**Kick-off: wooden water-driven claw kit**

A consumer brand that sells classroom science kits wants a kit we make under contract and pack in its bag. It is a hand-held wooden gripper claw worked by water between two syringes. It shows children from six years up, with an adult beside them, how pressure carries a push from one hand to the other. Plan for 50,000 kits a year.

**What it must do**
- Pick up and carry 20 g: a wooden block, a ball of paper.
- Take objects up to 45 mm across, and close until the jaw tips meet.
- Grip at a thumb push of 10 N, and survive a hard press of 20 N on a held object.
- Open again when the plunger is pulled.
- Leave at least 150 mm of free line between the syringes, so both hands can work.

**Limits**
- Assembled claw, without the water line: at most 265 mm long and 120 mm wide at any jaw position, to fit the school's storage trays.
- At most 25 g in all, without water.
- Stock needleless syringes with a slip nozzle to ISO 80369-7 (6 percent taper, 4 mm at the tip, at least 7.5 mm long), so that schools can replace them.

**Use**
- Indoors, on a desk, with tap water and some drips.
- 1,000 grips in a school year.
- Built by the child without glue, screwdriver or power tools. Scissors are allowed.
- EN 71-1 applies.

**Cost**
- Aim for 1.80 US dollars per packed kit, ex works. The brand sells on price, so extra part numbers and wasted material need a good reason.

Processes and suppliers are open.

**Design reasoning**

### What a thumb gives and a block needs

A 20 g block weighs 0.2 N. Between two jaws with friction of 0.3, each must press with 0.2 / (2 × 0.3) = 0.33 N. I allow 1 N of drag for each piston seal, so a 10 N push leaves 8 N at the claw and a 20 N press leaves 18 N. The wood must survive the hard press.

### Choices that set the layout

| Question | Chosen | Weighed | Why it loses |
|---|---|---|---|
| Jaw motion | Each jaw on a four-bar linkage | Jaw on one pivot | With the tip 85 mm from the pivot, a 45 mm object needs 15° a side, and tan 15° = 0.27 uses up nearly all of the 0.3 friction |
| | | Jaws sliding on a crossbar | With the grip 60 mm ahead and friction of up to 0.4 in the guides, each guide must exceed 2 × 0.4 × 60 = 48 mm to avoid jamming. Side by side and 45 mm open, that is 141 mm wide |
| Claw syringe | On top of the handle | Handle behind the syringe | A 60 mm grip added to 238 mm gives 298 mm |
| Syringes | Two equal, 3 ml, 9 mm bore | 12 mm bore in the hand | 10 × 81/144 = 5.6 N arrives. After drag, 0.4 N is left at each nearly shut tip. It also adds a part number |
| Pivots | Pressed pin and push-on collar | Screw and nut | Needs a screwdriver |
| | | Split pin | The child's bending would set the play |

### From plunger to jaw tips

The plunger's thumb disc pushes a slider. Two arc links, 39 mm between pins, turn two L-shaped cranks with arms of 14 mm to the elbow and 29 mm to the heel. Each jaw hangs on its crank's heel and on a 31.7 mm straight link. From 54 mm open to shut the crank turns 43° but the jaw only 8°.

Shutting takes 9.7 mm of stroke, or 0.62 ml. Pulling back 8.9 mm from the 54 mm position opens the tips to 80 mm.

The tip moves 1.8 mm per millimetre of stroke at 54 mm open and 4.9 mm when shut. Before pivot friction, each tip therefore presses with 8 / (2 × 1.8) = 2.2 N and 8 / (2 × 4.9) = 0.8 N. Both exceed 0.33 N.

Opening works by suction: one bar on 63.6 mm² is 6.4 N, or about 5 N after drag. That is enough for empty jaws.

### Holding the syringe against its own thrust

At 10 N the water is at 10 / 63.6 = 0.16 MPa, 1.6 bar. It pushes the barrel rearward, and ties alone would let the barrel creep. The flange therefore stands upright, bearing on the pad's recess and, with its lower wing, on a cross slot in the base.

The 2 mm pad lifts the barrel. Without it the 10.8 mm thumb disc would reach down to 3.85 mm, inside the 4 mm base.

The cross slot makes the base's weakest section: 4.9 mm of wood a side, measured to the tie notch. Its modulus is 2 × 4.9 × 4²/6 = 26 mm³. The thrust acts 9.25 mm above mid-sheet and the payload 155 mm ahead, so a hard press, with its direct pull on 39 mm² of wood, gives (18 × 9.25 + 0.2 × 155) / 26 + 18 / 39 = 8.1 MPa. To save wood here, the base's notches are only 0.8 mm deep, with rounded corners.

The base is 4 mm thick because children lean on things. At 2 mm, I estimate that about 2 N pressed across the sheet at the tips would break it beside the cross slot. Twice the thickness has four times the modulus and takes about 8 N, for 3.4 g and a second sheet thickness. The cranks and straight links can break too. At the arc links' 5.7 mm they would take 7 N at best, so they are 8 mm wide: 7 × 8 / 5.7 = 9.8 N at best. Beside a 2.8 mm hole only 5.2 mm is left, or 9.8 × 5.2 / 8 = 6.4 N, so they may break before the base. The straight links are wider on the outside only, since they lie 2.0 mm apart when shut.

### Keeping the slider straight

An upright key hooks into the slider and runs in a 2.6 mm slot in the base. Over its 18.6 mm length the 0.6 mm of play allows 1.8° of tilt. One tie draws plunger neck, key hook and slider tail into a solid stack, which keeps the disc in its slot when the plunger is pulled.

The slider floats 1.1 mm above the base, because pin heads and the tie's strap pass beneath it. A 1 mm washer at each elbow brings the arc links level with its top.

### Twelve pivots from one pin

The shank is 2 mm, pressed into a 1.9 mm hole in one layer. The other layer turns in a 2.8 mm hole on a 2.6 mm journal. That journal is 2.2 mm long and the layer that turns at most 2.1 mm thick, so the shoulder seats before the head can clamp the link. A collar backs up the wood's grip.

At 8.2 mm long, the pin also suits the thickest stack: 2.2 + 4 + 2 = 8.2 mm with the base and 2 mm of collar. In the thinner stacks it reaches up to 4 mm into the collar. An open collar 2 mm tall would leave up to 2 mm of bare pin for a child to scratch on, so the collar is closed over the end and 5 mm tall. The closest two, under the base's nose, stand 8 mm apart between centres, which leaves 2.8 mm between them.

Cost decides how it is made. Turned from 3.8 mm bar, 62 percent of the metal would be chips; heading wastes almost none. Steel would add 2.4 g, more than the room left under 25 g, so the pin is aluminium.

### Pieces and how they are made

| Piece | Count | Material | Process |
|---|---|---|---|
| Base | 1 | 4 mm basswood plywood | Laser cut |
| Pad, slider, key | 1 each | 2 mm basswood plywood | Laser cut |
| Arc link, crank, straight link, jaw | 2 each | Same sheet | Laser cut |
| Pivot pin | 12 | Aluminium 5052-H32 | Cold headed, knurled, tumbled |
| Collar | 12 | LDPE | Injection moulded |
| Washer M2, 1 mm thick | 2 | Nylon | Bought |
| Syringe, 3 ml | 2 | PP, rubber seal | Bought |
| Tube 2.5 × 4, 190 mm | 1 | Soft PVC | Bought, cut |
| Cable tie 2 × 100 | 3 | Nylon | Bought |

Plywood suits the L-shaped cranks and the teeth, where solid wood would have short grain. Laser cutting asks for flat pieces with every feature cut through. It needs no die, and it does not press sideways on narrow wood such as the 1.2 mm beside the jaw's front hole. Flat links also serve left and right, turned over.

Heading asks for small radii under head and shoulder. The collar needs draft, a lead-in and, being closed, a groove along its bore to let the air out.

### The water line

The tube stretches over 8 mm of each nozzle, which leaves 174 mm free. It has no clip: I estimate that it slips off at about 30 N of thrust, which serves as the relief. With the tips 54 mm apart, the hand piston stands 15 mm from the end of its bore: 9.7 to shut, 0.7 of play and an estimated 4 for swelling and flex under a hard press, which leaves 0.6. That is too little on an estimate, so the give has to be measured and the fill set from it. With the claw's piston home, that is 15 + 8.9 = 24 mm. There is no wiring.

### Building and mending it

1. Stack each elbow on an upturned pin: arc link, washer, crank, collar.
2. Pin both arc links to the slider and hook in the key.
3. Lower this onto the base and pin the cranks, then the straight links and jaws.
4. Lay on the pad and the dry syringe; draw three ties and trim them.
5. Fill and bleed the hand syringe and tube away from the wood. Push the claw's piston home, set the hand piston 24 mm out and join the tube.

To replace the claw syringe, pull off the tube, cut three ties and draw new ones. The hand syringe just pulls off.

### Check against the brief

| Target | Verdict |
|---|---|
| Carry 20 g at a 10 N push | Met by calculation: 0.8 N at the weakest point against 0.33 N; pivot friction to be tested |
| 45 mm objects | Met: 49 mm at the narrowest place between the jaws with the tips 54 mm apart, and more when pulled wide open |
| Tips meet | Met held flat. Missed on edge: pivot play can let the empty tips pass each other. One tip needs a crosspiece of the same plywood to catch the other; its width is to be worked out from the play, and it adds a part number |
| Survive 20 N | To be tested: 8.1 MPa beside the cross slot |
| Opens on the pull | Met by calculation: about 5 N against at most 4.9 × 0.24 = 1.2 N, even if the whole kit's weight hung on the tips; pivot friction to be tested |
| 150 mm of free line | Met, 174 mm |
| 265 × 120 mm | Met: 238 mm long when shut, 105 mm wide when fully open |
| 25 g dry | To be checked: the model has 24 g on estimate, and the crosspiece must fit in the 1 g left |
| ISO 80369-7 nozzle | Met: 6 percent taper, 4 mm at the tip, 9.5 mm long against 7.5. Replacing the claw syringe is not shown: its flange and disc must also fit slots of 1.6 and 1.5 mm, so the stock makes have to be compared and the slots set from them |
| 1,000 grips, drips | To be tested; the plywood is bare, and 0.1 mm of swelling would take up the thickest link's play. From the swelling measured, a sealer or a longer journal has to be chosen |
| No glue, screwdriver or power tools | Met in layout; a child's force to press the pins is to be tested, above all into the 4 mm base |
| EN 71-1 | To be tested, above all the splinters when a lean breaks the wood, and how firmly the closed collars stay on the pin ends |
| 1.80 dollars | Not costed. One sheet thickness for all but the base, one pin, equal syringes and unhanded links serve it |
| 50,000 a year | Served by laser cutting, heading and moulding; capacity to be confirmed |

The light claw has a price: a child who leans it on a desk can press harder than the 8 N that the base takes, or the 6.4 N at the links' holes, and be left holding splintered wood. Here the design still misses. How hard children lean has to be measured, and from that the base, links and pins worked out and tested. With 1 g left, thicker plywood alone will not do it.

The model that follows still has this weakness, and plain jaw tips. No child should be given a kit before the weakness is cured. The crosspiece can wait for the first trials, but not for production.

design.py (build123d, millimetres) builds the pieces and their assembly, and ends with product, the parts list, where each made piece names the folder of its shop programs. Its other words: bodies: what moves as one, the first standing still; joins: how the copies of a body hold; joints: a tree, each at 0 in the pose drawn; stops: copies that meet at the end of a range; loops: pins that close a linkage; couples: gears, screws, belts and cables; cables: drawn only; order: each copy with the way it comes from, and how far; show: about six seconds of the product at work; tube: a soft hose that may be pinched shut; in_place: wound, tied or threaded where it sits; carries: the load of its use; yearly: how many are made in a year; spec: the ratings, loads, sizes and flows of such a product; drives: what moves each axis; tools: tool points with their payload.

FILE: design.py
"""Hydraulic gripper claw: a plywood linkage that two water-filled syringes open and close."""

import math

from build123d import *


# Sheet and pivots. A pivot's pin is pressed into one layer up to its shoulder, and the collar is pushed home behind that layer.
# The other layer turns on the journal, under the head. The journal is longer than the thickest sheet that turns, so the shoulder seats first.
SHEET = 2  # basswood plywood, sanded to this or up to 0.1 over
BASE_T = 4  # the base alone is thicker, since a press on the jaws' tips has a long lever on it
PIN_D, PIN_L = 2, 8.2
HEAD_D, HEAD_H = 3.8, 0.8
LEAD_IN, EDGE_R = 0.3, 0.3
END_PLAY = 0.2  # of the turning layer, in all, on the thinnest sheet
JOURNAL_D, JOURNAL_L = 2.6, SHEET + END_PLAY
RUN_HOLE_D = JOURNAL_D + 0.2
GRIP_HOLE_D = PIN_D - 0.1  # in wood and collar, 0.2 tight on the crests of the knurl
KNURL_FROM, KNURL_L = 2.6, 5  # a diamond knurl on the pin, in the gripping layer and the collar
UNDER_HEAD_R, SHOULDER_R = 0.2, 0.1
COLLAR_D, COLLAR_H, COLLAR_DRAFT = 5.2, 5, 1
COLLAR_BORE_L = 4.2  # closed beyond; the pin reaches in by 4 at most
AIR_GROOVE_W, AIR_GROOVE_SPAN = 0.6, 2.6  # across the collar's bore, to let the air out
WASHER_BORE, WASHER_D, WASHER_T = 2.2, 5, 1  # at the elbows: it lifts the arc links level with the slider's top
SLOT_PLAY = 0.2  # of the flange, the thumb disc and the key in their slots

# Base and pad; x runs from their rear edge toward the jaws
HANDLE_W, CORNER_R = 19, 3
EAR_X, EAR_END_X, EAR_Y = 107.3, 115, 18.6
NOSE_X, NOSE_Y = 129.4, 5.8
CRANK_PIVOT, LINK_PIVOT = (111, 15), (125.8, 4)
GUIDE_END_X, GUIDE_W = 101.5, 2.6  # the slot runs back to the flange
TIE_XS, NOTCH_W, PAD_NOTCH_DEPTH = (8, 40), 3, 1.5
BASE_NOTCH_DEPTH, INNER_R = 0.8, 0.5  # shallow and rounded, since the claw hangs on the wood beside the cross slot
PAD_L, PAD_FRONT_R = 44, 1
FLANGE_X, RECESS_W = 42, 12
CROSS_SLOT_W = 8  # takes the end of the flange's lower wing

# Links
LINK_W, LINK_END, LINK_R = 5.7, 2.8, 2
CARRIER_W = 8  # of the cranks and straight links, which carry the jaws
STRAIGHT_L, STRAIGHT_R = 31.7, 1.3
ARC_CHORD, ARC_R = 39, 33
CRANK_SHORT, CRANK_LONG, CRANK_INNER_R = 15.3, 24.7, 5
CRANK_ELBOW = (13.9, -1.2)
CRANK_ANGLE = 113  # of the short arm, with the jaws open

# Jaw, from its heel pin
JAW_PIN = (19.7, -11.5)
JAW_HEEL = ((-3.2, -2.1), (-2.8, 3.9))
JAW_WAIST, JAW_SHOULDER, JAW_TIP, JAW_KNEE = (14, 0.7), (66.8, -3.7), (70, -11.7), (19.5, -15)
JAW_BACK_R, JAW_GUM_R, JAW_HEEL_R, JAW_WAIST_R, JAW_KNEE_R = 68, 46, 2.5, 10, 4.5
TEETH, TOOTH_H, TOOTH_W, TOOTH_PITCH, FIRST_TOOTH = 6, 2.7, 3.7, 10, 65.5  # pitch and first tooth in degrees

# Slider and guide key; x runs from the slider's pins
SLIDER_PIN_Y, SLIDER_R = 5.6, 2
SLIDER_FRONT, SLIDER_REAR = 3.6, -14.6
TAIL_END, TAIL_BAR, TAIL_W, TAIL_NECK_W, TAIL_R = -19.2, 1.6, 15, 10, 0.5
DISC_X, DISC_SLOT_L = -8.9, 11.6
KEY_FRONT, KEY_KEEL = 3.3, 2
PRONG_XS, PRONG_W = (-15.3, 0.7), 2.2  # the rear faces of the key's two prongs, and the rear one's width
HOOK_L = 2  # both prongs hook rearward over the slider; the rear hook packs it against the plunger
KEY_GRIP = 0.05  # the key's interference in the slider, on its faces and under its hooks

# Syringe, 3 ml; x runs from the flange's face on the nozzle side
BARREL_D, BARREL_L, BARREL_R, BORE_D, BORE_L = 10.5, 63, 1.2, 9, 59.5
NOZZLE_TIP_D, NOZZLE_L, NOZZLE_TAPER, NOZZLE_BORE = 4, 9.5, 0.06, 2  # Luer slip, ISO 80369-7
FLANGE_L, FLANGE_W, FLANGE_TIP_W, FLANGE_T = 23.5, 12.6, 4, 1.4
TICKS, TICK_W, TICK_DEPTH, TICK_SHORT, TICK_LONG = 31, 0.3, 0.1, 35, 65  # lengths in degrees
TICK_PITCH = 100 / (math.pi * BORE_D**2 / 4)  # 0.1 ml
SEAL_L, SEAL_CONE, SEAL_CONE_D, SEAL_WAIST_D = 4.6, 1.4, 7.6, 8.2
LIP_XS, LIP_W = (0.6, 2.8), 1.2
LIP_SQUEEZE = 0.25
BUTTON_D, BUTTON_NECK_D, BUTTON_X, BUTTON_T = 6.4, 5.4, 0.4, 2.8  # inside the seal
PLUNGER_L, RIB_SPAN, RIB_T, NECK_SPAN, NECK_L, NECK_TAPER_L = 75.3, 8, 0.8, 6.2, 7.5, 5
GUIDE_DISC_D, GUIDE_DISC_XS = 8.4, (SEAL_L, 7)
DISC_D, DISC_T = 10.8, 1.3
# The fill: 9.7 shuts the jaws and 0.7 takes up the play; tube and wood give 1.9 more at the rated force, 4 at the peak
HAND_OUT = 15  # the hand piston from the end of its bore; the user sets it on filling
HAND_AT, HAND_ANGLE = (79, -91.9), 11.5

# Tube and ties
TUBE_D, TUBE_BORE = 4, 2.5  # soft PVC, Shore A 70: the bore swells 5 % at the thumb's force
SLEEVE_D, SLEEVE_GAP, SLEEVE_TAPER_L = 5.3, 1.5, 2  # where it is stretched over a nozzle
SLEEVE_SQUEEZE = 0.1
LOOP_AT, LOOP_HEADING = (-33, -97, 6), -33
TIE_W, TIE_T, TIE_HEAD = 2, 0.8, (4, 3, 3.8)

# Forces in N, speed in mm/s
THUMB_FORCE, HARD_PRESS, SEAL_DRAG, STROKE_SPEED = 10, 20, 1, 10
RELIEF_FORCE = 30  # at about this force the tube lifts off a nozzle
PAYLOAD_KG = 0.02

# Heights above the base's underside
LINK_Z = BASE_T + END_PLAY / 2
JAW_Z = LINK_Z + SHEET + END_PLAY / 2
SLIDER_Z = LINK_Z + WASHER_T  # its pins' heads and its tie pass between it and the base
ARC_Z = JAW_Z + WASHER_T
AXIS_Z = BASE_T + SHEET + BARREL_D / 2
PRONG_Z = AXIS_Z - SHEET / 2 - RIB_T / math.sqrt(2)  # the plunger's lower ribs straddle the rear prong

# Places along the slider and the syringe
NOZZLE_X = -BARREL_L - NOZZLE_L
SLEEVE_END = NOZZLE_X - SLEEVE_TAPER_L
TAIL_TIE_X = PRONG_XS[0] - TIE_W / 2  # over the rear hook
KEY_SLIDE = HOOK_L + SLOT_PLAY / 2  # the key rises through the slider this far ahead of its place


def heading(a, b):
    return math.degrees(math.atan2(b[1] - a[1], b[0] - a[0]))


def reach(start, arm, angle):
    """The end of an arm that is turned by angle about start."""
    c, s = math.cos(math.radians(angle)), math.sin(math.radians(angle))
    return start[0] + c * arm[0] - s * arm[1], start[1] + s * arm[0] + c * arm[1]


def knee(a, from_a, b, from_b):
    """Where two links from a and b meet, left of the line from a to b."""
    span = math.dist(a, b)
    along = (from_a**2 - from_b**2 + span**2) / (2 * span)
    return reach(a, (along, math.sqrt(from_a**2 - along**2)), heading(a, b))


def middle_of(a, b):
    return (a[0] + b[0]) / 2, (a[1] + b[1]) / 2


def mirrored(half):
    return [*half, *((x, -y) for x, y in reversed(half))]


def corners(sketch, *points):
    return [sketch.vertices().sort_by_distance((x, y, 0))[0] for x, y in points]


# The left linkage with the jaws open
ELBOW = reach(CRANK_PIVOT, CRANK_ELBOW, CRANK_ANGLE)
HEEL = reach(CRANK_PIVOT, (CRANK_SHORT, -CRANK_LONG), CRANK_ANGLE)
JAW_FRONT = knee(HEEL, math.hypot(*JAW_PIN), LINK_PIVOT, STRAIGHT_L)
JAW_ANGLE = heading(HEEL, JAW_FRONT) - heading((0, 0), JAW_PIN)
SLIDER_X = ELBOW[0] - math.sqrt(ARC_CHORD**2 - (ELBOW[1] - SLIDER_PIN_Y) ** 2)
SLIDER_PIN = (SLIDER_X, SLIDER_PIN_Y)
BODY_OUT = SLIDER_X + DISC_X + DISC_T / 2 - PLUNGER_L - (FLANGE_X - BORE_L)  # the piston from the end of its bore


def linkage(travel):
    """The left links' angles, each against what carries it, and the jaw's tip, with the slider moved by travel."""
    slider_pin = (SLIDER_X + travel, SLIDER_PIN_Y)
    elbow = knee(slider_pin, ARC_CHORD, CRANK_PIVOT, math.hypot(*CRANK_ELBOW))
    crank = heading(CRANK_PIVOT, elbow) - heading((0, 0), CRANK_ELBOW)
    heel = reach(CRANK_PIVOT, (CRANK_SHORT, -CRANK_LONG), crank)
    front = knee(heel, math.hypot(*JAW_PIN), LINK_PIVOT, STRAIGHT_L)
    jaw = heading(heel, front) - heading((0, 0), JAW_PIN)
    return {"crank": crank, "straight link": heading(LINK_PIVOT, front), "arc link": heading(slider_pin, elbow), "jaw": jaw - crank, "tip": reach(heel, JAW_TIP, jaw)}


SHUT = next(k / 100 for k in range(1200) if linkage((k + 1) / 100)["tip"][1] < 0)  # the slider's travel until the tips meet

# Each pivot: where it is, the underside of the layer that turns on it, the height of its collar's face, and the piece that grips its pin
PIVOTS = [
    (CRANK_PIVOT, LINK_Z, 0, "Base-1"),
    (LINK_PIVOT, LINK_Z, 0, "Base-1"),
    (HEEL, JAW_Z, LINK_Z, "Crank-{}"),
    (JAW_FRONT, JAW_Z, LINK_Z, "Straight link-{}"),
    (ELBOW, ARC_Z, LINK_Z, "Crank-{}"),
    (SLIDER_PIN, SLIDER_Z, ARC_Z + SHEET, "Arc link-{}"),
]

REST_X = TIE_XS[0] - TIE_W / 2  # the claw rests on its rear tie and on the collars under the cranks' pivots
REST_ANGLE = heading((REST_X, -COLLAR_H), (CRANK_PIVOT[0] - COLLAR_D / 2 + EDGE_R, -TIE_T))
CLAW = Pos(REST_X, 0, 0) * Rot(0, -REST_ANGLE, 0) * Pos(-REST_X, 0, TIE_T)
BODY_SYRINGE = CLAW * Pos(FLANGE_X, 0, AXIS_Z) * Rot(-90, 0, 0)
HAND_SYRINGE = Pos(*HAND_AT, FLANGE_W / 2) * Rot(0, 0, HAND_ANGLE)


def tie_notches(depth):
    with BuildSketch() as notches:
        with Locations(*[(x, side * HANDLE_W / 2) for x in TIE_XS for side in (1, -1)]):
            RectangleRounded(NOTCH_W, 2 * depth, INNER_R)
    return notches.sketch


def make_base():
    rounded = [(0, HANDLE_W / 2), (EAR_X, EAR_Y), (EAR_END_X, EAR_Y), (NOSE_X, NOSE_Y)]
    with BuildPart() as base:
        with BuildSketch() as plan:
            Polygon(*reversed(mirrored([rounded[0], (EAR_X, HANDLE_W / 2), *rounded[1:]])), align=None)
            fillet(corners(plan, *mirrored(rounded)), CORNER_R)
            add(tie_notches(BASE_NOTCH_DEPTH), mode=Mode.SUBTRACT)
            with Locations((FLANGE_X, 0)):  # guide slot, and the cross slot for the flange
                Rectangle(GUIDE_END_X - FLANGE_X, GUIDE_W, align=(Align.MIN, Align.CENTER), mode=Mode.SUBTRACT)
                RectangleRounded(FLANGE_T + SLOT_PLAY, CROSS_SLOT_W, INNER_R, align=(Align.MIN, Align.CENTER), mode=Mode.SUBTRACT)
        extrude(amount=BASE_T)
        with Locations(*mirrored([CRANK_PIVOT, LINK_PIVOT])):
            Hole(GRIP_HOLE_D / 2)
    return base.part


def make_syringe_pad():
    with BuildPart() as pad:
        with BuildSketch() as plan:
            Rectangle(PAD_L, HANDLE_W, align=(Align.MIN, Align.CENTER))
            fillet(plan.vertices().group_by(Axis.X)[0], CORNER_R)
            fillet(plan.vertices().group_by(Axis.X)[-1], PAD_FRONT_R)
            add(tie_notches(PAD_NOTCH_DEPTH), mode=Mode.SUBTRACT)
            with Locations((PAD_L, 0)):  # the flange bears on the floor of this recess
                Rectangle(2 * (PAD_L - FLANGE_X), RECESS_W, mode=Mode.SUBTRACT)
        extrude(amount=SHEET)
    return pad.part


def make_slider():
    from_rear = (Align.MIN, Align.CENTER)
    with BuildPart() as slider:
        with BuildSketch():
            with Locations((SLIDER_REAR, 0)):
                RectangleRounded(SLIDER_FRONT - SLIDER_REAR, HANDLE_W, SLIDER_R, align=from_rear)
            with Locations((TAIL_END, 0)):  # the tail, whose bar keeps the tie on
                Rectangle(SLIDER_REAR - TAIL_END, TAIL_NECK_W, align=from_rear)
                RectangleRounded(TAIL_BAR, TAIL_W, TAIL_R, align=from_rear)
            with Locations((PRONG_XS[0], 0)):  # mortise for the rear prong and its hook
                Rectangle(PRONG_W + HOOK_L + SLOT_PLAY, SHEET - KEY_GRIP, align=from_rear, mode=Mode.SUBTRACT)
            with Locations((PRONG_XS[1], 0)):  # notch for the front prong
                Rectangle(SLIDER_FRONT - PRONG_XS[1], SHEET - KEY_GRIP, align=from_rear, mode=Mode.SUBTRACT)
            with Locations((DISC_X, 0)):  # the thumb disc stands in this slot
                Rectangle(DISC_T + SLOT_PLAY, DISC_SLOT_L, mode=Mode.SUBTRACT)
        extrude(amount=SHEET)
        with Locations(*mirrored([(0, SLIDER_PIN_Y)])):
            Hole(RUN_HOLE_D / 2)
    return slider.part


def make_guide_key():
    """Stands upright in the base's slot; y is the height above the base's underside."""
    rear, front = PRONG_XS
    hook_z = SLIDER_Z + SHEET - KEY_GRIP
    with BuildPart() as key:
        with BuildSketch() as side:
            with Locations((rear, -KEY_KEEL)):
                Rectangle(KEY_FRONT - rear, KEY_KEEL + PRONG_Z, align=Align.MIN)
            fillet(side.vertices().group_by(Axis.Y)[0], SLIDER_R)
            with Locations((rear + PRONG_W, SLIDER_Z)):  # the slider sits between the prongs
                Rectangle(front - rear - PRONG_W, PRONG_Z, align=Align.MIN, mode=Mode.SUBTRACT)
            with Locations(*[(x - HOOK_L, hook_z) for x in PRONG_XS]):
                Rectangle(HOOK_L, PRONG_Z - hook_z, align=Align.MIN)
            chamfer([*side.vertices().group_by(Axis.Y)[-1], *corners(side, *[(x - HOOK_L, hook_z) for x in PRONG_XS])], LEAD_IN)
        extrude(amount=SHEET)
    return key.part


def make_arc_link():
    half_angle = math.degrees(math.asin(ARC_CHORD / 2 / ARC_R) + LINK_END / ARC_R)
    centre = (ARC_CHORD / 2, -math.sqrt(ARC_R**2 - (ARC_CHORD / 2) ** 2))
    with BuildPart() as link:
        with BuildSketch() as plan:
            with BuildLine():
                outer = CenterArc(centre, ARC_R + LINK_W / 2, 90 - half_angle, 2 * half_angle)
                inner = CenterArc(centre, ARC_R - LINK_W / 2, 90 - half_angle, 2 * half_angle)
                Line(outer @ 0, inner @ 0)
                Line(outer @ 1, inner @ 1)
            make_face()
            fillet(plan.vertices(), LINK_R)
        extrude(amount=SHEET)
        Hole(GRIP_HOLE_D / 2)  # at the slider
        with Locations((ARC_CHORD, 0)):
            Hole(RUN_HOLE_D / 2)
    return link.part


def make_crank():
    """The short arm runs along x from the pivot, the long arm square to it."""
    half = CARRIER_W / 2
    outer, inner = (CRANK_SHORT + half, half), (CRANK_SHORT - half, -half)
    ends = [(-LINK_END, half), (-LINK_END, -half), (inner[0], -CRANK_LONG - LINK_END), (outer[0], -CRANK_LONG - LINK_END)]
    with BuildPart() as crank:
        with BuildSketch() as plan:
            Polygon(*ends[:2], inner, *ends[2:], outer, align=None)
            fillet(corners(plan, *ends), LINK_R)
            fillet(corners(plan, outer), CORNER_R)
            fillet(corners(plan, inner), CRANK_INNER_R)
        extrude(amount=SHEET)
        Hole(RUN_HOLE_D / 2)  # at the base
        with Locations(CRANK_ELBOW, (CRANK_SHORT, -CRANK_LONG)):
            Hole(GRIP_HOLE_D / 2)
    return crank.part


def make_straight_link():
    with BuildPart() as link:
        with BuildSketch():
            with Locations((STRAIGHT_L / 2, (CARRIER_W - LINK_W) / 2)):  # wider on the outside only
                RectangleRounded(STRAIGHT_L + 2 * LINK_END, CARRIER_W, STRAIGHT_R)
        extrude(amount=SHEET)
        Hole(RUN_HOLE_D / 2)  # at the base
        with Locations((STRAIGHT_L, 0)):
            Hole(GRIP_HOLE_D / 2)
    return link.part


def make_jaw():
    with BuildPart() as jaw:
        with BuildSketch() as plan:
            with BuildLine():
                Polyline(JAW_KNEE, *JAW_HEEL, JAW_WAIST)
                back = RadiusArc(JAW_WAIST, JAW_SHOULDER, JAW_BACK_R)
                TangentArc(JAW_SHOULDER, JAW_TIP, tangent=back % 1)
                gum = RadiusArc(JAW_KNEE, JAW_TIP, JAW_GUM_R)
            make_face()
            fillet(corners(plan, *JAW_HEEL), JAW_HEEL_R)
            fillet(corners(plan, JAW_WAIST), JAW_WAIST_R)
            fillet(corners(plan, JAW_KNEE), JAW_KNEE_R)
            with Locations(gum.arc_center):
                with PolarLocations(JAW_GUM_R, TEETH, FIRST_TOOTH, TEETH * TOOTH_PITCH):
                    Polygon((-TOOTH_H, 0), (0, -TOOTH_W / 2), (0, TOOTH_W / 2), align=None)
        extrude(amount=SHEET)
        with Locations((0, 0), JAW_PIN):
            Hole(RUN_HOLE_D / 2)
    return jaw.part


def make_pivot_pin():
    """Flat head on z = 0, journal and shank toward -z."""
    with BuildPart() as pin:
        with BuildSketch(Plane.XZ) as half:
            rim, throat, shoulder, tip = (HEAD_D / 2, HEAD_H), (JOURNAL_D / 2, 0), (JOURNAL_D / 2, -JOURNAL_L), (PIN_D / 2, -PIN_L)
            Polygon((0, -PIN_L), tip, (PIN_D / 2, -JOURNAL_L), shoulder, throat, (HEAD_D / 2, 0), rim, (0, HEAD_H), align=None)
            for corner, radius in ((rim, EDGE_R), (throat, UNDER_HEAD_R), (shoulder, SHOULDER_R)):
                fillet(corners(half, corner), radius)
            chamfer(corners(half, tip), LEAD_IN)
        revolve(axis=Axis.Z)
    return pin.part


def make_collar():
    """The face on z = 0 bears on the wood, and the pin enters there; the far end is closed."""
    upward = (Align.CENTER, Align.CENTER, Align.MIN)
    with BuildPart() as collar:
        with BuildSketch():
            Circle(COLLAR_D / 2)
        extrude(amount=COLLAR_H, taper=COLLAR_DRAFT)
        fillet(collar.edges().sort_by(Axis.Z)[-1], EDGE_R)
        Cylinder(GRIP_HOLE_D / 2, COLLAR_BORE_L, align=upward, mode=Mode.SUBTRACT)
        chamfer(collar.edges().group_by(Axis.Z)[0].sort_by(SortBy.RADIUS)[0], LEAD_IN)
        Box(AIR_GROOVE_W, AIR_GROOVE_SPAN, COLLAR_BORE_L, align=upward, mode=Mode.SUBTRACT)
    return collar.part


def make_washer():
    with BuildPart() as washer:
        Cylinder(WASHER_D / 2, WASHER_T, align=(Align.CENTER, Align.CENTER, Align.MIN))
        Hole(WASHER_BORE / 2)
    return washer.part


def make_barrel():
    """Nozzle toward -x, the flange's wings along y, the scale on top."""
    r, tip = BARREL_D / 2, NOZZLE_X
    wing = (-FLANGE_L / 2, FLANGE_TIP_W / 2)
    flank = knee(wing, math.sqrt(math.hypot(*wing) ** 2 - (FLANGE_W / 2) ** 2), (0, 0), FLANGE_W / 2)
    with BuildPart() as barrel:
        with BuildSketch(Plane.YZ) as flange:  # two straight-sided wings on a round middle
            Circle(FLANGE_W / 2)
            outline = mirrored([wing, flank, (-flank[0], flank[1]), (-wing[0], wing[1])])
            Polygon(*reversed(outline), align=None)
            fillet(corners(flange, *mirrored([wing, (-wing[0], wing[1])])), BARREL_R)
        extrude(amount=FLANGE_T)
        fillet(barrel.edges().filter_by(Plane.YZ), EDGE_R)
        with BuildSketch() as outside:
            root = (NOZZLE_TIP_D + NOZZLE_TAPER * NOZZLE_L) / 2
            Polygon((0, 0), (0, r), (-BARREL_L, r), (-BARREL_L, root), (tip, NOZZLE_TIP_D / 2), (tip, 0), align=None)
            fillet(corners(outside, (-BARREL_L, r)), BARREL_R)
        revolve(axis=Axis.X)
        with BuildSketch():
            bore = [(FLANGE_T, BORE_D / 2 + LEAD_IN), (FLANGE_T - LEAD_IN, BORE_D / 2), (-BORE_L, BORE_D / 2)]
            outlet = [(-BORE_L, SEAL_CONE_D / 2), (-BORE_L - SEAL_CONE, NOZZLE_BORE / 2), (tip, NOZZLE_BORE / 2)]
            Polygon((FLANGE_T, 0), *bore, *outlet, (tip, 0), align=None)
        revolve(axis=Axis.X, mode=Mode.SUBTRACT)
        for every, span in ((1, TICK_SHORT), (5, TICK_LONG)):
            with BuildSketch(Plane.XY.rotated((90 - TICK_SHORT / 2, 0, 0))):
                with Locations(*[(-BORE_L + k * TICK_PITCH, r) for k in range(0, TICKS, every)]):
                    Rectangle(TICK_W, 2 * TICK_DEPTH)
            revolve(axis=Axis.X, revolution_arc=span, mode=Mode.SUBTRACT)
    return barrel.part


def button():
    """Half section of the plunger's head, over which the seal snaps."""
    with BuildSketch() as half:
        with Locations((BUTTON_X, 0)):
            Rectangle(BUTTON_T, BUTTON_D / 2, align=Align.MIN)
            Rectangle(SEAL_L - BUTTON_X, BUTTON_NECK_D / 2, align=Align.MIN)
    return half.sketch


def make_piston_seal():
    """Its shoulder is at x = 0."""
    with BuildPart() as seal:
        with BuildSketch():
            Polygon((-SEAL_CONE, 0), (SEAL_L, 0), (SEAL_L, SEAL_WAIST_D / 2), (0, SEAL_WAIST_D / 2), (0, SEAL_CONE_D / 2), align=None)
            with Locations(*[(x, BORE_D / 2 + LIP_SQUEEZE - LIP_W / 2) for x in LIP_XS]):
                Circle(LIP_W / 2)
            add(button(), mode=Mode.SUBTRACT)
        revolve(axis=Axis.X)
    return seal.part


def make_plunger():
    """The seal's shoulder is at x = 0; the ribs stand at 45 degrees."""
    disc = PLUNGER_L - DISC_T
    with BuildPart() as plunger:
        with BuildSketch() as turned:
            add(button())
            with Locations(*[(x, 0) for x in GUIDE_DISC_XS]):
                Rectangle(RIB_T, GUIDE_DISC_D / 2, align=Align.MIN)
            with Locations((disc, 0)):
                Rectangle(DISC_T, DISC_D / 2, align=Align.MIN)
            fillet(turned.vertices().group_by(Axis.Y)[-1], EDGE_R)
        revolve(axis=Axis.X)
        for angle in (45, -45):
            with BuildSketch(Plane.XY.rotated((angle, 0, 0))):
                edge = [(SEAL_L, RIB_SPAN / 2), (disc - NECK_L - NECK_TAPER_L, RIB_SPAN / 2), (disc - NECK_L, NECK_SPAN / 2), (disc, NECK_SPAN / 2)]
                Polygon(*reversed(mirrored(edge)), align=None)
            extrude(amount=RIB_T / 2, both=True)
    return plunger.part


def bend_between(start, way_in, end, way_out):
    """Where two tangent arcs meet that lead from one point and direction to another."""
    span, turn = end - start, 2 * (1 - way_in.dot(way_out))
    lead = span.dot(way_in + way_out)
    leg = (math.sqrt(lead**2 + turn * span.dot(span)) - lead) / turn
    return (start + end + (way_in - way_out) * leg) / 2


def tube_way():
    """The tube's free length, from the body syringe to the hand syringe."""
    body, hand = Plane(BODY_SYRINGE), Plane(HAND_SYRINGE)
    first, last = (end.from_local_coords((SLEEVE_END, 0, 0)) for end in (body, hand))
    stations = [(first, -body.x_dir), (Vector(LOOP_AT), Vector(1, 0, 0).rotate(Axis.Z, LOOP_HEADING)), (last, hand.x_dir)]
    with BuildLine() as way:
        for (start, way_in), (end, way_out) in zip(stations, stations[1:]):
            middle = bend_between(start, way_in, end, way_out)
            arc = TangentArc(start, middle, tangent=way_in)
            TangentArc(middle, end, tangent=arc % 1)
    return way.wire()


def make_tube():
    way, mouth = tube_way(), -BARREL_L - SLEEVE_GAP
    seat, flare = NOZZLE_TIP_D / 2 - SLEEVE_SQUEEZE, NOZZLE_TAPER * (mouth - NOZZLE_X) / 2
    with BuildPart() as tube:
        with BuildSketch(Plane(way @ 0, z_dir=way % 0)):
            Circle(TUBE_D / 2)
            Circle(TUBE_BORE / 2, mode=Mode.SUBTRACT)
        sweep(path=way)
        for end in (Plane(BODY_SYRINGE), Plane(HAND_SYRINGE)):  # stretched over the nozzles
            with BuildSketch(end):
                inside = [(SLEEVE_END, TUBE_BORE / 2), (NOZZLE_X, seat), (mouth, seat + flare)]
                Polygon(*inside, (mouth, SLEEVE_D / 2), (NOZZLE_X, SLEEVE_D / 2 - flare), (SLEEVE_END, TUBE_D / 2), align=None)
            revolve(axis=Axis(end.origin, end.x_dir))
    return tube.part


def cable_tie(bundle, seat, angle):
    """A tie drawn round the sketch bundle; its head sits at seat, where the strap runs at that angle."""
    length, height, width = TIE_HEAD
    head = Location((*seat, 0), (0, 0, angle))
    with BuildPart() as tie:
        with BuildSketch():
            add(bundle)
            offset(amount=TIE_T)
            add(bundle, mode=Mode.SUBTRACT)
        extrude(amount=TIE_W / 2, both=True)
        with BuildSketch(head * Pos(0, height / 2)):
            RectangleRounded(length, height, TIE_T)
        extrude(amount=width / 2, both=True)
        with Locations(head * Pos(0, height - TIE_T / 2)):
            Box(2 * TIE_T, TIE_T, TIE_W + TIE_T, mode=Mode.SUBTRACT)  # the pawl's window
            Box(TIE_T, TIE_T, TIE_W)  # the tail, cut flush
    return tie.part


def make_barrel_tie():
    """Round barrel, pad and base; y is the height above the base's underside."""
    half, centre = HANDLE_W / 2 - BASE_NOTCH_DEPTH, (0, AXIS_Z)
    foot = (PAD_NOTCH_DEPTH - HANDLE_W / 2, BASE_T + SHEET)
    top = knee(foot, math.sqrt(math.dist(foot, centre) ** 2 - (BARREL_D / 2) ** 2), centre, BARREL_D / 2)
    with BuildSketch() as bundle:
        with BuildLine():
            left = [top, foot, (-half, BASE_T), (-half, 0)]
            Polyline(*left, *((-x, y) for x, y in reversed(left)))
            ThreePointArc((-top[0], top[1]), (0, AXIS_Z + BARREL_D / 2), top)
        make_face()
    return cable_tie(bundle.sketch, middle_of(foot, top), heading(foot, top))


def make_plunger_tie():
    """Draws the slider's tail, the key's rear hook and the plunger's neck together; y is the height above the base's underside."""
    far, near = (NECK_SPAN + RIB_T) / math.sqrt(8), (NECK_SPAN - RIB_T) / math.sqrt(8)
    left = [(-near, AXIS_Z + far), (-far, AXIS_Z + near), (-TAIL_NECK_W / 2, SLIDER_Z + SHEET), (-TAIL_NECK_W / 2, SLIDER_Z)]
    with BuildSketch() as bundle:
        Polygon(*left, *((-x, y) for x, y in reversed(left)), align=None)
    return cable_tie(bundle.sketch, middle_of(left[1], left[0]), heading(left[1], left[0]))


def both_sides(at, z, angle):
    """Places of a left link and of the right one, which is the same piece turned over."""
    return [CLAW * Pos(*at, z) * Rot(0, 0, angle), CLAW * Pos(at[0], -at[1], z + SHEET) * Rot(0, 0, -angle) * Rot(180, 0, 0)]


def point(at, z, side=1):
    return list(Plane(CLAW).from_local_coords((at[0], side * at[1], z)))


FORWARD, UP, DOWN = list(Plane(CLAW).x_dir), list(Plane(CLAW).z_dir), list(-Plane(CLAW).z_dir)
BACK, HAND_PULL, HAND_PUSH = list(-Plane(CLAW).x_dir), list(Plane(HAND_SYRINGE).x_dir), list(-Plane(HAND_SYRINGE).x_dir)
WAY, WATER_D = tube_way(), NOZZLE_BORE - 0.4
BAR = round(10 * THUMB_FORCE / (math.pi * BORE_D**2 / 4), 1)
SIDES = (("left", 1, 1), ("right", -1, 2))
GRIPS = {2 * k + n: holder.format(n) for k, (*_, holder) in enumerate(PIVOTS) for _, _, n in SIDES}  # by the pin's number
SYRINGE = "disposable syringe 3 ml, Luer slip, ISO 7886-1"
TIE = {"bought": "cable tie 2 x 100, nylon, 60 N", "material": "pa66", "finish": "natural white nylon", "grams": 0.15, "flexible": True}


def swing(link, side):
    """The range that the slider's whole stroke gives a link."""
    turns = [side * (linkage(-BODY_OUT + (SHUT + BODY_OUT) * k / 20)[link] - linkage(0)[link]) for k in range(21)]
    return [math.floor(min(turns)), math.ceil(max(turns))]


def in_syringe(place, x):
    return list(Plane(place).from_local_coords((x, 0, 0)))


def pivots_in(copy):
    """The pins that this copy grips, and their collars."""
    return [f"{part}-{n}" for n, holder in GRIPS.items() if holder == copy for part in ("Pivot pin", "Collar")]


def syringe(number):
    return [f"Barrel-{number}", f"Plunger-{number}", f"Piston seal-{number}"]


def pinned(number):
    return [{"put": [f"Pivot pin-{number}"], "from": UP, "travel": PIN_L + 2}, {"put": [f"Collar-{number}"], "from": DOWN, "travel": PIN_L}]


def laid_on(copy, *pins):
    """One hand holds the link in place while the other presses in its pins."""
    return [{"put": [copy], "from": UP, "travel": 10}, *[step for number in pins for step in pinned(number)]]


def elbow(side, n):
    """Stacked on the pin, which stands on its head."""
    stack = (f"Arc link-{n}", f"Washer-{n}", f"Crank-{n}", f"Collar-{8 + n}")
    return {"group": f"{side} elbow", "steps": [{"put": [f"Pivot pin-{8 + n}"]}, *[{"put": [copy], "from": DOWN, "travel": PIN_L + 2} for copy in stack]]}


if __name__ == "__main__":
    arc_link, crank, straight_link, jaw = make_arc_link(), make_crank(), make_straight_link(), make_jaw()
    pin, collar, washer, barrel_tie = make_pivot_pin(), make_collar(), make_washer(), make_barrel_tie()
    barrel, plunger, seal = make_barrel(), make_plunger(), make_piston_seal()
    pistons = [BODY_SYRINGE * Pos(BODY_OUT - BORE_L, 0, 0), HAND_SYRINGE * Pos(HAND_OUT - BORE_L, 0, 0)]
    pins = [CLAW * Pos(x, side * y, z + SHEET / 2) * Rot(180 * (z < face), 0, 0) * Pos(0, 0, JOURNAL_L / 2) for (x, y), z, face, _ in PIVOTS for side in (1, -1)]
    collars = [CLAW * Pos(x, side * y, face) * Rot(180 * (z > face), 0, 0) for (x, y), z, face, _ in PIVOTS for side in (1, -1)]
    assembly = Compound(children=[
        CLAW * make_base(),  # Base-1
        CLAW * Pos(0, 0, BASE_T) * make_syringe_pad(),  # Syringe pad-1
        CLAW * Pos(SLIDER_X, 0, SLIDER_Z) * make_slider(),  # Slider-1
        CLAW * Pos(SLIDER_X, SHEET / 2, 0) * Rot(90, 0, 0) * make_guide_key(),  # Guide key-1
        *[place * arc_link for place in both_sides(SLIDER_PIN, ARC_Z, heading(SLIDER_PIN, ELBOW))],  # Arc link
        *[place * crank for place in both_sides(CRANK_PIVOT, LINK_Z, CRANK_ANGLE)],  # Crank
        *[place * straight_link for place in both_sides(LINK_PIVOT, LINK_Z, heading(LINK_PIVOT, JAW_FRONT))],  # Straight link
        *[place * jaw for place in both_sides(HEEL, JAW_Z, JAW_ANGLE)],  # Jaw
        *[place * pin for place in pins],  # Pivot pin
        *[place * collar for place in collars],  # Collar
        *[CLAW * Pos(*at, LINK_Z + SHEET) * washer for at in mirrored([ELBOW])],  # Washer
        *[place * barrel for place in (BODY_SYRINGE, HAND_SYRINGE)],  # Barrel
        *[place * plunger for place in pistons],  # Plunger
        *[place * seal for place in pistons],  # Piston seal
        Pos(0, 0, 0) * make_tube(),  # Tube-1
        *[CLAW * Plane.YZ.offset(x).location * barrel_tie for x in TIE_XS],  # Barrel tie
        CLAW * Plane.YZ.offset(SLIDER_X + TAIL_TIE_X).location * make_plunger_tie(),  # Plunger tie-1
    ])

product = {
    "name": "Hydraulic gripper claw",
    "yearly": 50000,
    "pieces": {
        **{name: {"folder": name.lower().replace(" ", "_"), "material": "plywood", "finish": "basswood plywood"} for name in ("Base", "Syringe pad", "Slider", "Guide key", "Arc link", "Crank", "Straight link", "Jaw")},
        "Pivot pin": {"folder": "pivot_pin", "material": "aluminium 5052-H32", "finish": "aluminium"},
        "Collar": {"folder": "collar", "material": "LDPE", "finish": "#f08a24 plastic"},
        "Washer": {"bought": "plastic washer M2, 2.2 x 5 x 1, nylon", "material": "pa66", "finish": "natural white nylon", "grams": 0.02},
        "Barrel": {"bought": SYRINGE, "material": "PP", "finish": "clear", "grams": 1.7},
        "Plunger": {"bought": SYRINGE, "material": "PP", "finish": "translucent white plastic", "grams": 1},
        "Piston seal": {"bought": SYRINGE, "material": "rubber", "finish": "black rubber", "grams": 0.3},
        "Tube": {"bought": "soft PVC tube 2.5 x 4, Shore A 70, 190 long", "material": "soft PVC", "finish": "clear", "grams": 1.8, "tube": TUBE_D},
        "Barrel tie": TIE,
        "Plunger tie": TIE,
    },
    "bodies": {
        "base": ["Base-1", *pivots_in("Base-1")],
        "slider": ["Slider-1", "Guide key-1", "Plunger-1", "Piston seal-1", "Plunger tie-1"],
        "hand plunger": ["Plunger-2", "Piston seal-2"],
        **{f"{side} crank": [f"Crank-{n}", f"Washer-{n}", *pivots_in(f"Crank-{n}")] for side, _, n in SIDES},
        **{f"{side} straight link": [f"Straight link-{n}", *pivots_in(f"Straight link-{n}")] for side, _, n in SIDES},
        **{f"{side} jaw": [f"Jaw-{n}"] for side, _, n in SIDES},
        **{f"{side} arc link": [f"Arc link-{n}", *pivots_in(f"Arc link-{n}")] for side, _, n in SIDES},
    },
    "joins": [
        *[[f"Pivot pin-{n}", held, "press"] for n, holder in GRIPS.items() for held in (holder, f"Collar-{n}")],
        ["Guide key-1", "Slider-1", "press"],
        *[["Tube-1", f"Barrel-{n}", "press"] for n in (1, 2)],  # stretched over the nozzles
        *[[f"Barrel tie-{n}", held, "tie"] for n in (1, 2) for held in ("Barrel-1", "Syringe pad-1", "Base-1")],
        *[["Plunger tie-1", held, "tie"] for held in ("Plunger-1", "Slider-1", "Guide key-1")],
    ],
    "joints": [
        {"name": "grip", "type": "slide", "on": "base", "moves": "slider", "at": point((SLIDER_X, 0), AXIS_Z), "axis": FORWARD, "range": [-BODY_OUT, SHUT]},
        {"name": "hand plunger", "type": "slide", "on": "base", "moves": "hand plunger", "at": list(HAND_SYRINGE.position), "axis": HAND_PUSH, "range": [-BODY_OUT, SHUT]},
        *[{"name": f"{side} {link}", "type": "hinge", "on": on.format(side), "moves": f"{side} {link}", "at": point(at, z, sign), "axis": UP, "range": swing(link, sign)}
          for side, sign, _ in SIDES
          for link, on, at, z in (("crank", "base", CRANK_PIVOT, BASE_T), ("straight link", "base", LINK_PIVOT, BASE_T), ("arc link", "slider", SLIDER_PIN, ARC_Z), ("jaw", "{} crank", HEEL, JAW_Z))],
    ],
    "loops": [
        *[{"between": [f"{side} arc link", f"{side} crank"], "at": point(ELBOW, ARC_Z, sign), "axis": UP} for side, sign, _ in SIDES],
        *[{"between": [f"{side} jaw", f"{side} straight link"], "at": point(JAW_FRONT, JAW_Z, sign), "axis": UP} for side, sign, _ in SIDES],
    ],
    # Equal bores: the body piston moves as far as the hand piston, less the tube's swelling under load
    "couples": [{"follows": "grip", "drive": "hand plunger", "ratio": 1, "cable": True}],
    # The only supply is the thumb: 10 N on a 9 mm piston, 1.6 bar. There are no electrics.
    "cables": [{"d": WATER_D, "finish": "clear", "through": [
        ["slider", in_syringe(BODY_SYRINGE, BODY_OUT - BORE_L - SEAL_CONE), BACK],
        ["base", in_syringe(BODY_SYRINGE, -BARREL_L), BACK],
        *[["base", list(WAY @ (k / 12)), list(WAY % (k / 12))] for k in range(13)],
        ["base", in_syringe(HAND_SYRINGE, -BARREL_L), HAND_PULL],
        ["hand plunger", in_syringe(HAND_SYRINGE, HAND_OUT - BORE_L - SEAL_CONE), HAND_PULL],
    ]}],
    "stops": [
        {"joint": "grip", "at": SHUT, "between": ["Jaw-1", "Jaw-2"]},
        {"joint": "grip", "at": -BODY_OUT, "between": ["Piston seal-1", "Barrel-1"]},
    ],
    # The thumb's force less the drag of both seals. It holds for closing; opening works by suction and gives 5 N at most
    "drives": [{"joint": "hand plunger", "by": ["Barrel-2", "Plunger-2"], "rated": THUMB_FORCE - 2 * SEAL_DRAG, "peak": HARD_PRESS - 2 * SEAL_DRAG, "speed": STROKE_SPEED}],
    "tools": [{"on": "Jaw-1", "at": point(reach(HEEL, JAW_TIP, JAW_ANGLE), JAW_Z + SHEET / 2), "payload_kg": PAYLOAD_KG}],
    "carries": [{"on": ["Jaw-1", "Jaw-2"], "newtons": 10 * PAYLOAD_KG}],
    "order": [
        {"put": ["Base-1"]},
        {"group": "slider", "steps": [
            {"put": ["Slider-1"]},
            *[step for side, _, n in SIDES for step in (
                {"put": [f"Pivot pin-{10 + n}"], "from": DOWN, "travel": PIN_L + 2},
                elbow(side, n),
                {"put": [f"@{side} elbow"], "from": UP, "travel": PIN_L + 2},
                {"put": [f"Collar-{10 + n}"], "from": UP, "travel": PIN_L},
            )],
            {"put": ["Guide key-1"], "path": [list(Vector(FORWARD) * KEY_SLIDE), list(Vector(DOWN) * 10)]},  # up through the slider, then back until it hooks
        ]},
        {"put": ["@slider"], "from": UP, "travel": 15},
        *pinned(1),
        *pinned(2),
        *[step for _, _, n in SIDES for step in (*laid_on(f"Straight link-{n}", 2 + n), *laid_on(f"Jaw-{n}", 4 + n, 6 + n))],
        {"put": ["Syringe pad-1"], "from": UP, "travel": 10},
        {"put": syringe(1), "from": UP, "travel": 25},  # dry; its tapered wing finds the pad's recess and the cross slot
        {"put": ["Barrel tie-1", "Barrel tie-2"], "in_place": "tied"},
        {"put": ["Plunger tie-1"], "in_place": "tied"},
        {"group": "water", "steps": [
            {"put": syringe(2)},
            {"put": ["Tube-1"], "from": HAND_PUSH, "travel": NOZZLE_L + 2},  # filled and bled away from the wood
        ]},
        {"put": ["@water"], "from": BACK, "travel": NOZZLE_L + 2},  # with the body piston pushed home, so that no air is shut in
    ],
    "show": [
        {"move": {"hand plunger": -BODY_OUT}, "seconds": 1},
        {"move": {"hand plunger": SHUT}, "seconds": 2},
        {"move": {"hand plunger": 0}, "seconds": 1},
        {"move": {"hand plunger": SHUT}, "seconds": 1},
        {"move": {"hand plunger": 0}, "seconds": 1},
    ],
    "spec": {
        "size": [None, 150, None],  # across claw and hand syringe
        "grams": 24,
        "work": [{"drive": "hand plunger", "by": "finger", "out": f"{side} crank", "travel": 42, "newtons": 35} for side, _, _ in SIDES],  # each crank at its weakest, jaws shut
        "loads": [{"joint": "grip", "newtons": RELIEF_FORCE}, *[{"in": held, "bar": BAR} for held in ("Barrel-1", "Barrel-2", "Tube-1")]],
        "flows": [{"of": "water", "bar": BAR, "in": in_syringe(HAND_SYRINGE, -BORE_L + 2), "out": in_syringe(BODY_SYRINGE, -BORE_L + 2), "bore": WATER_D}],
    },
}
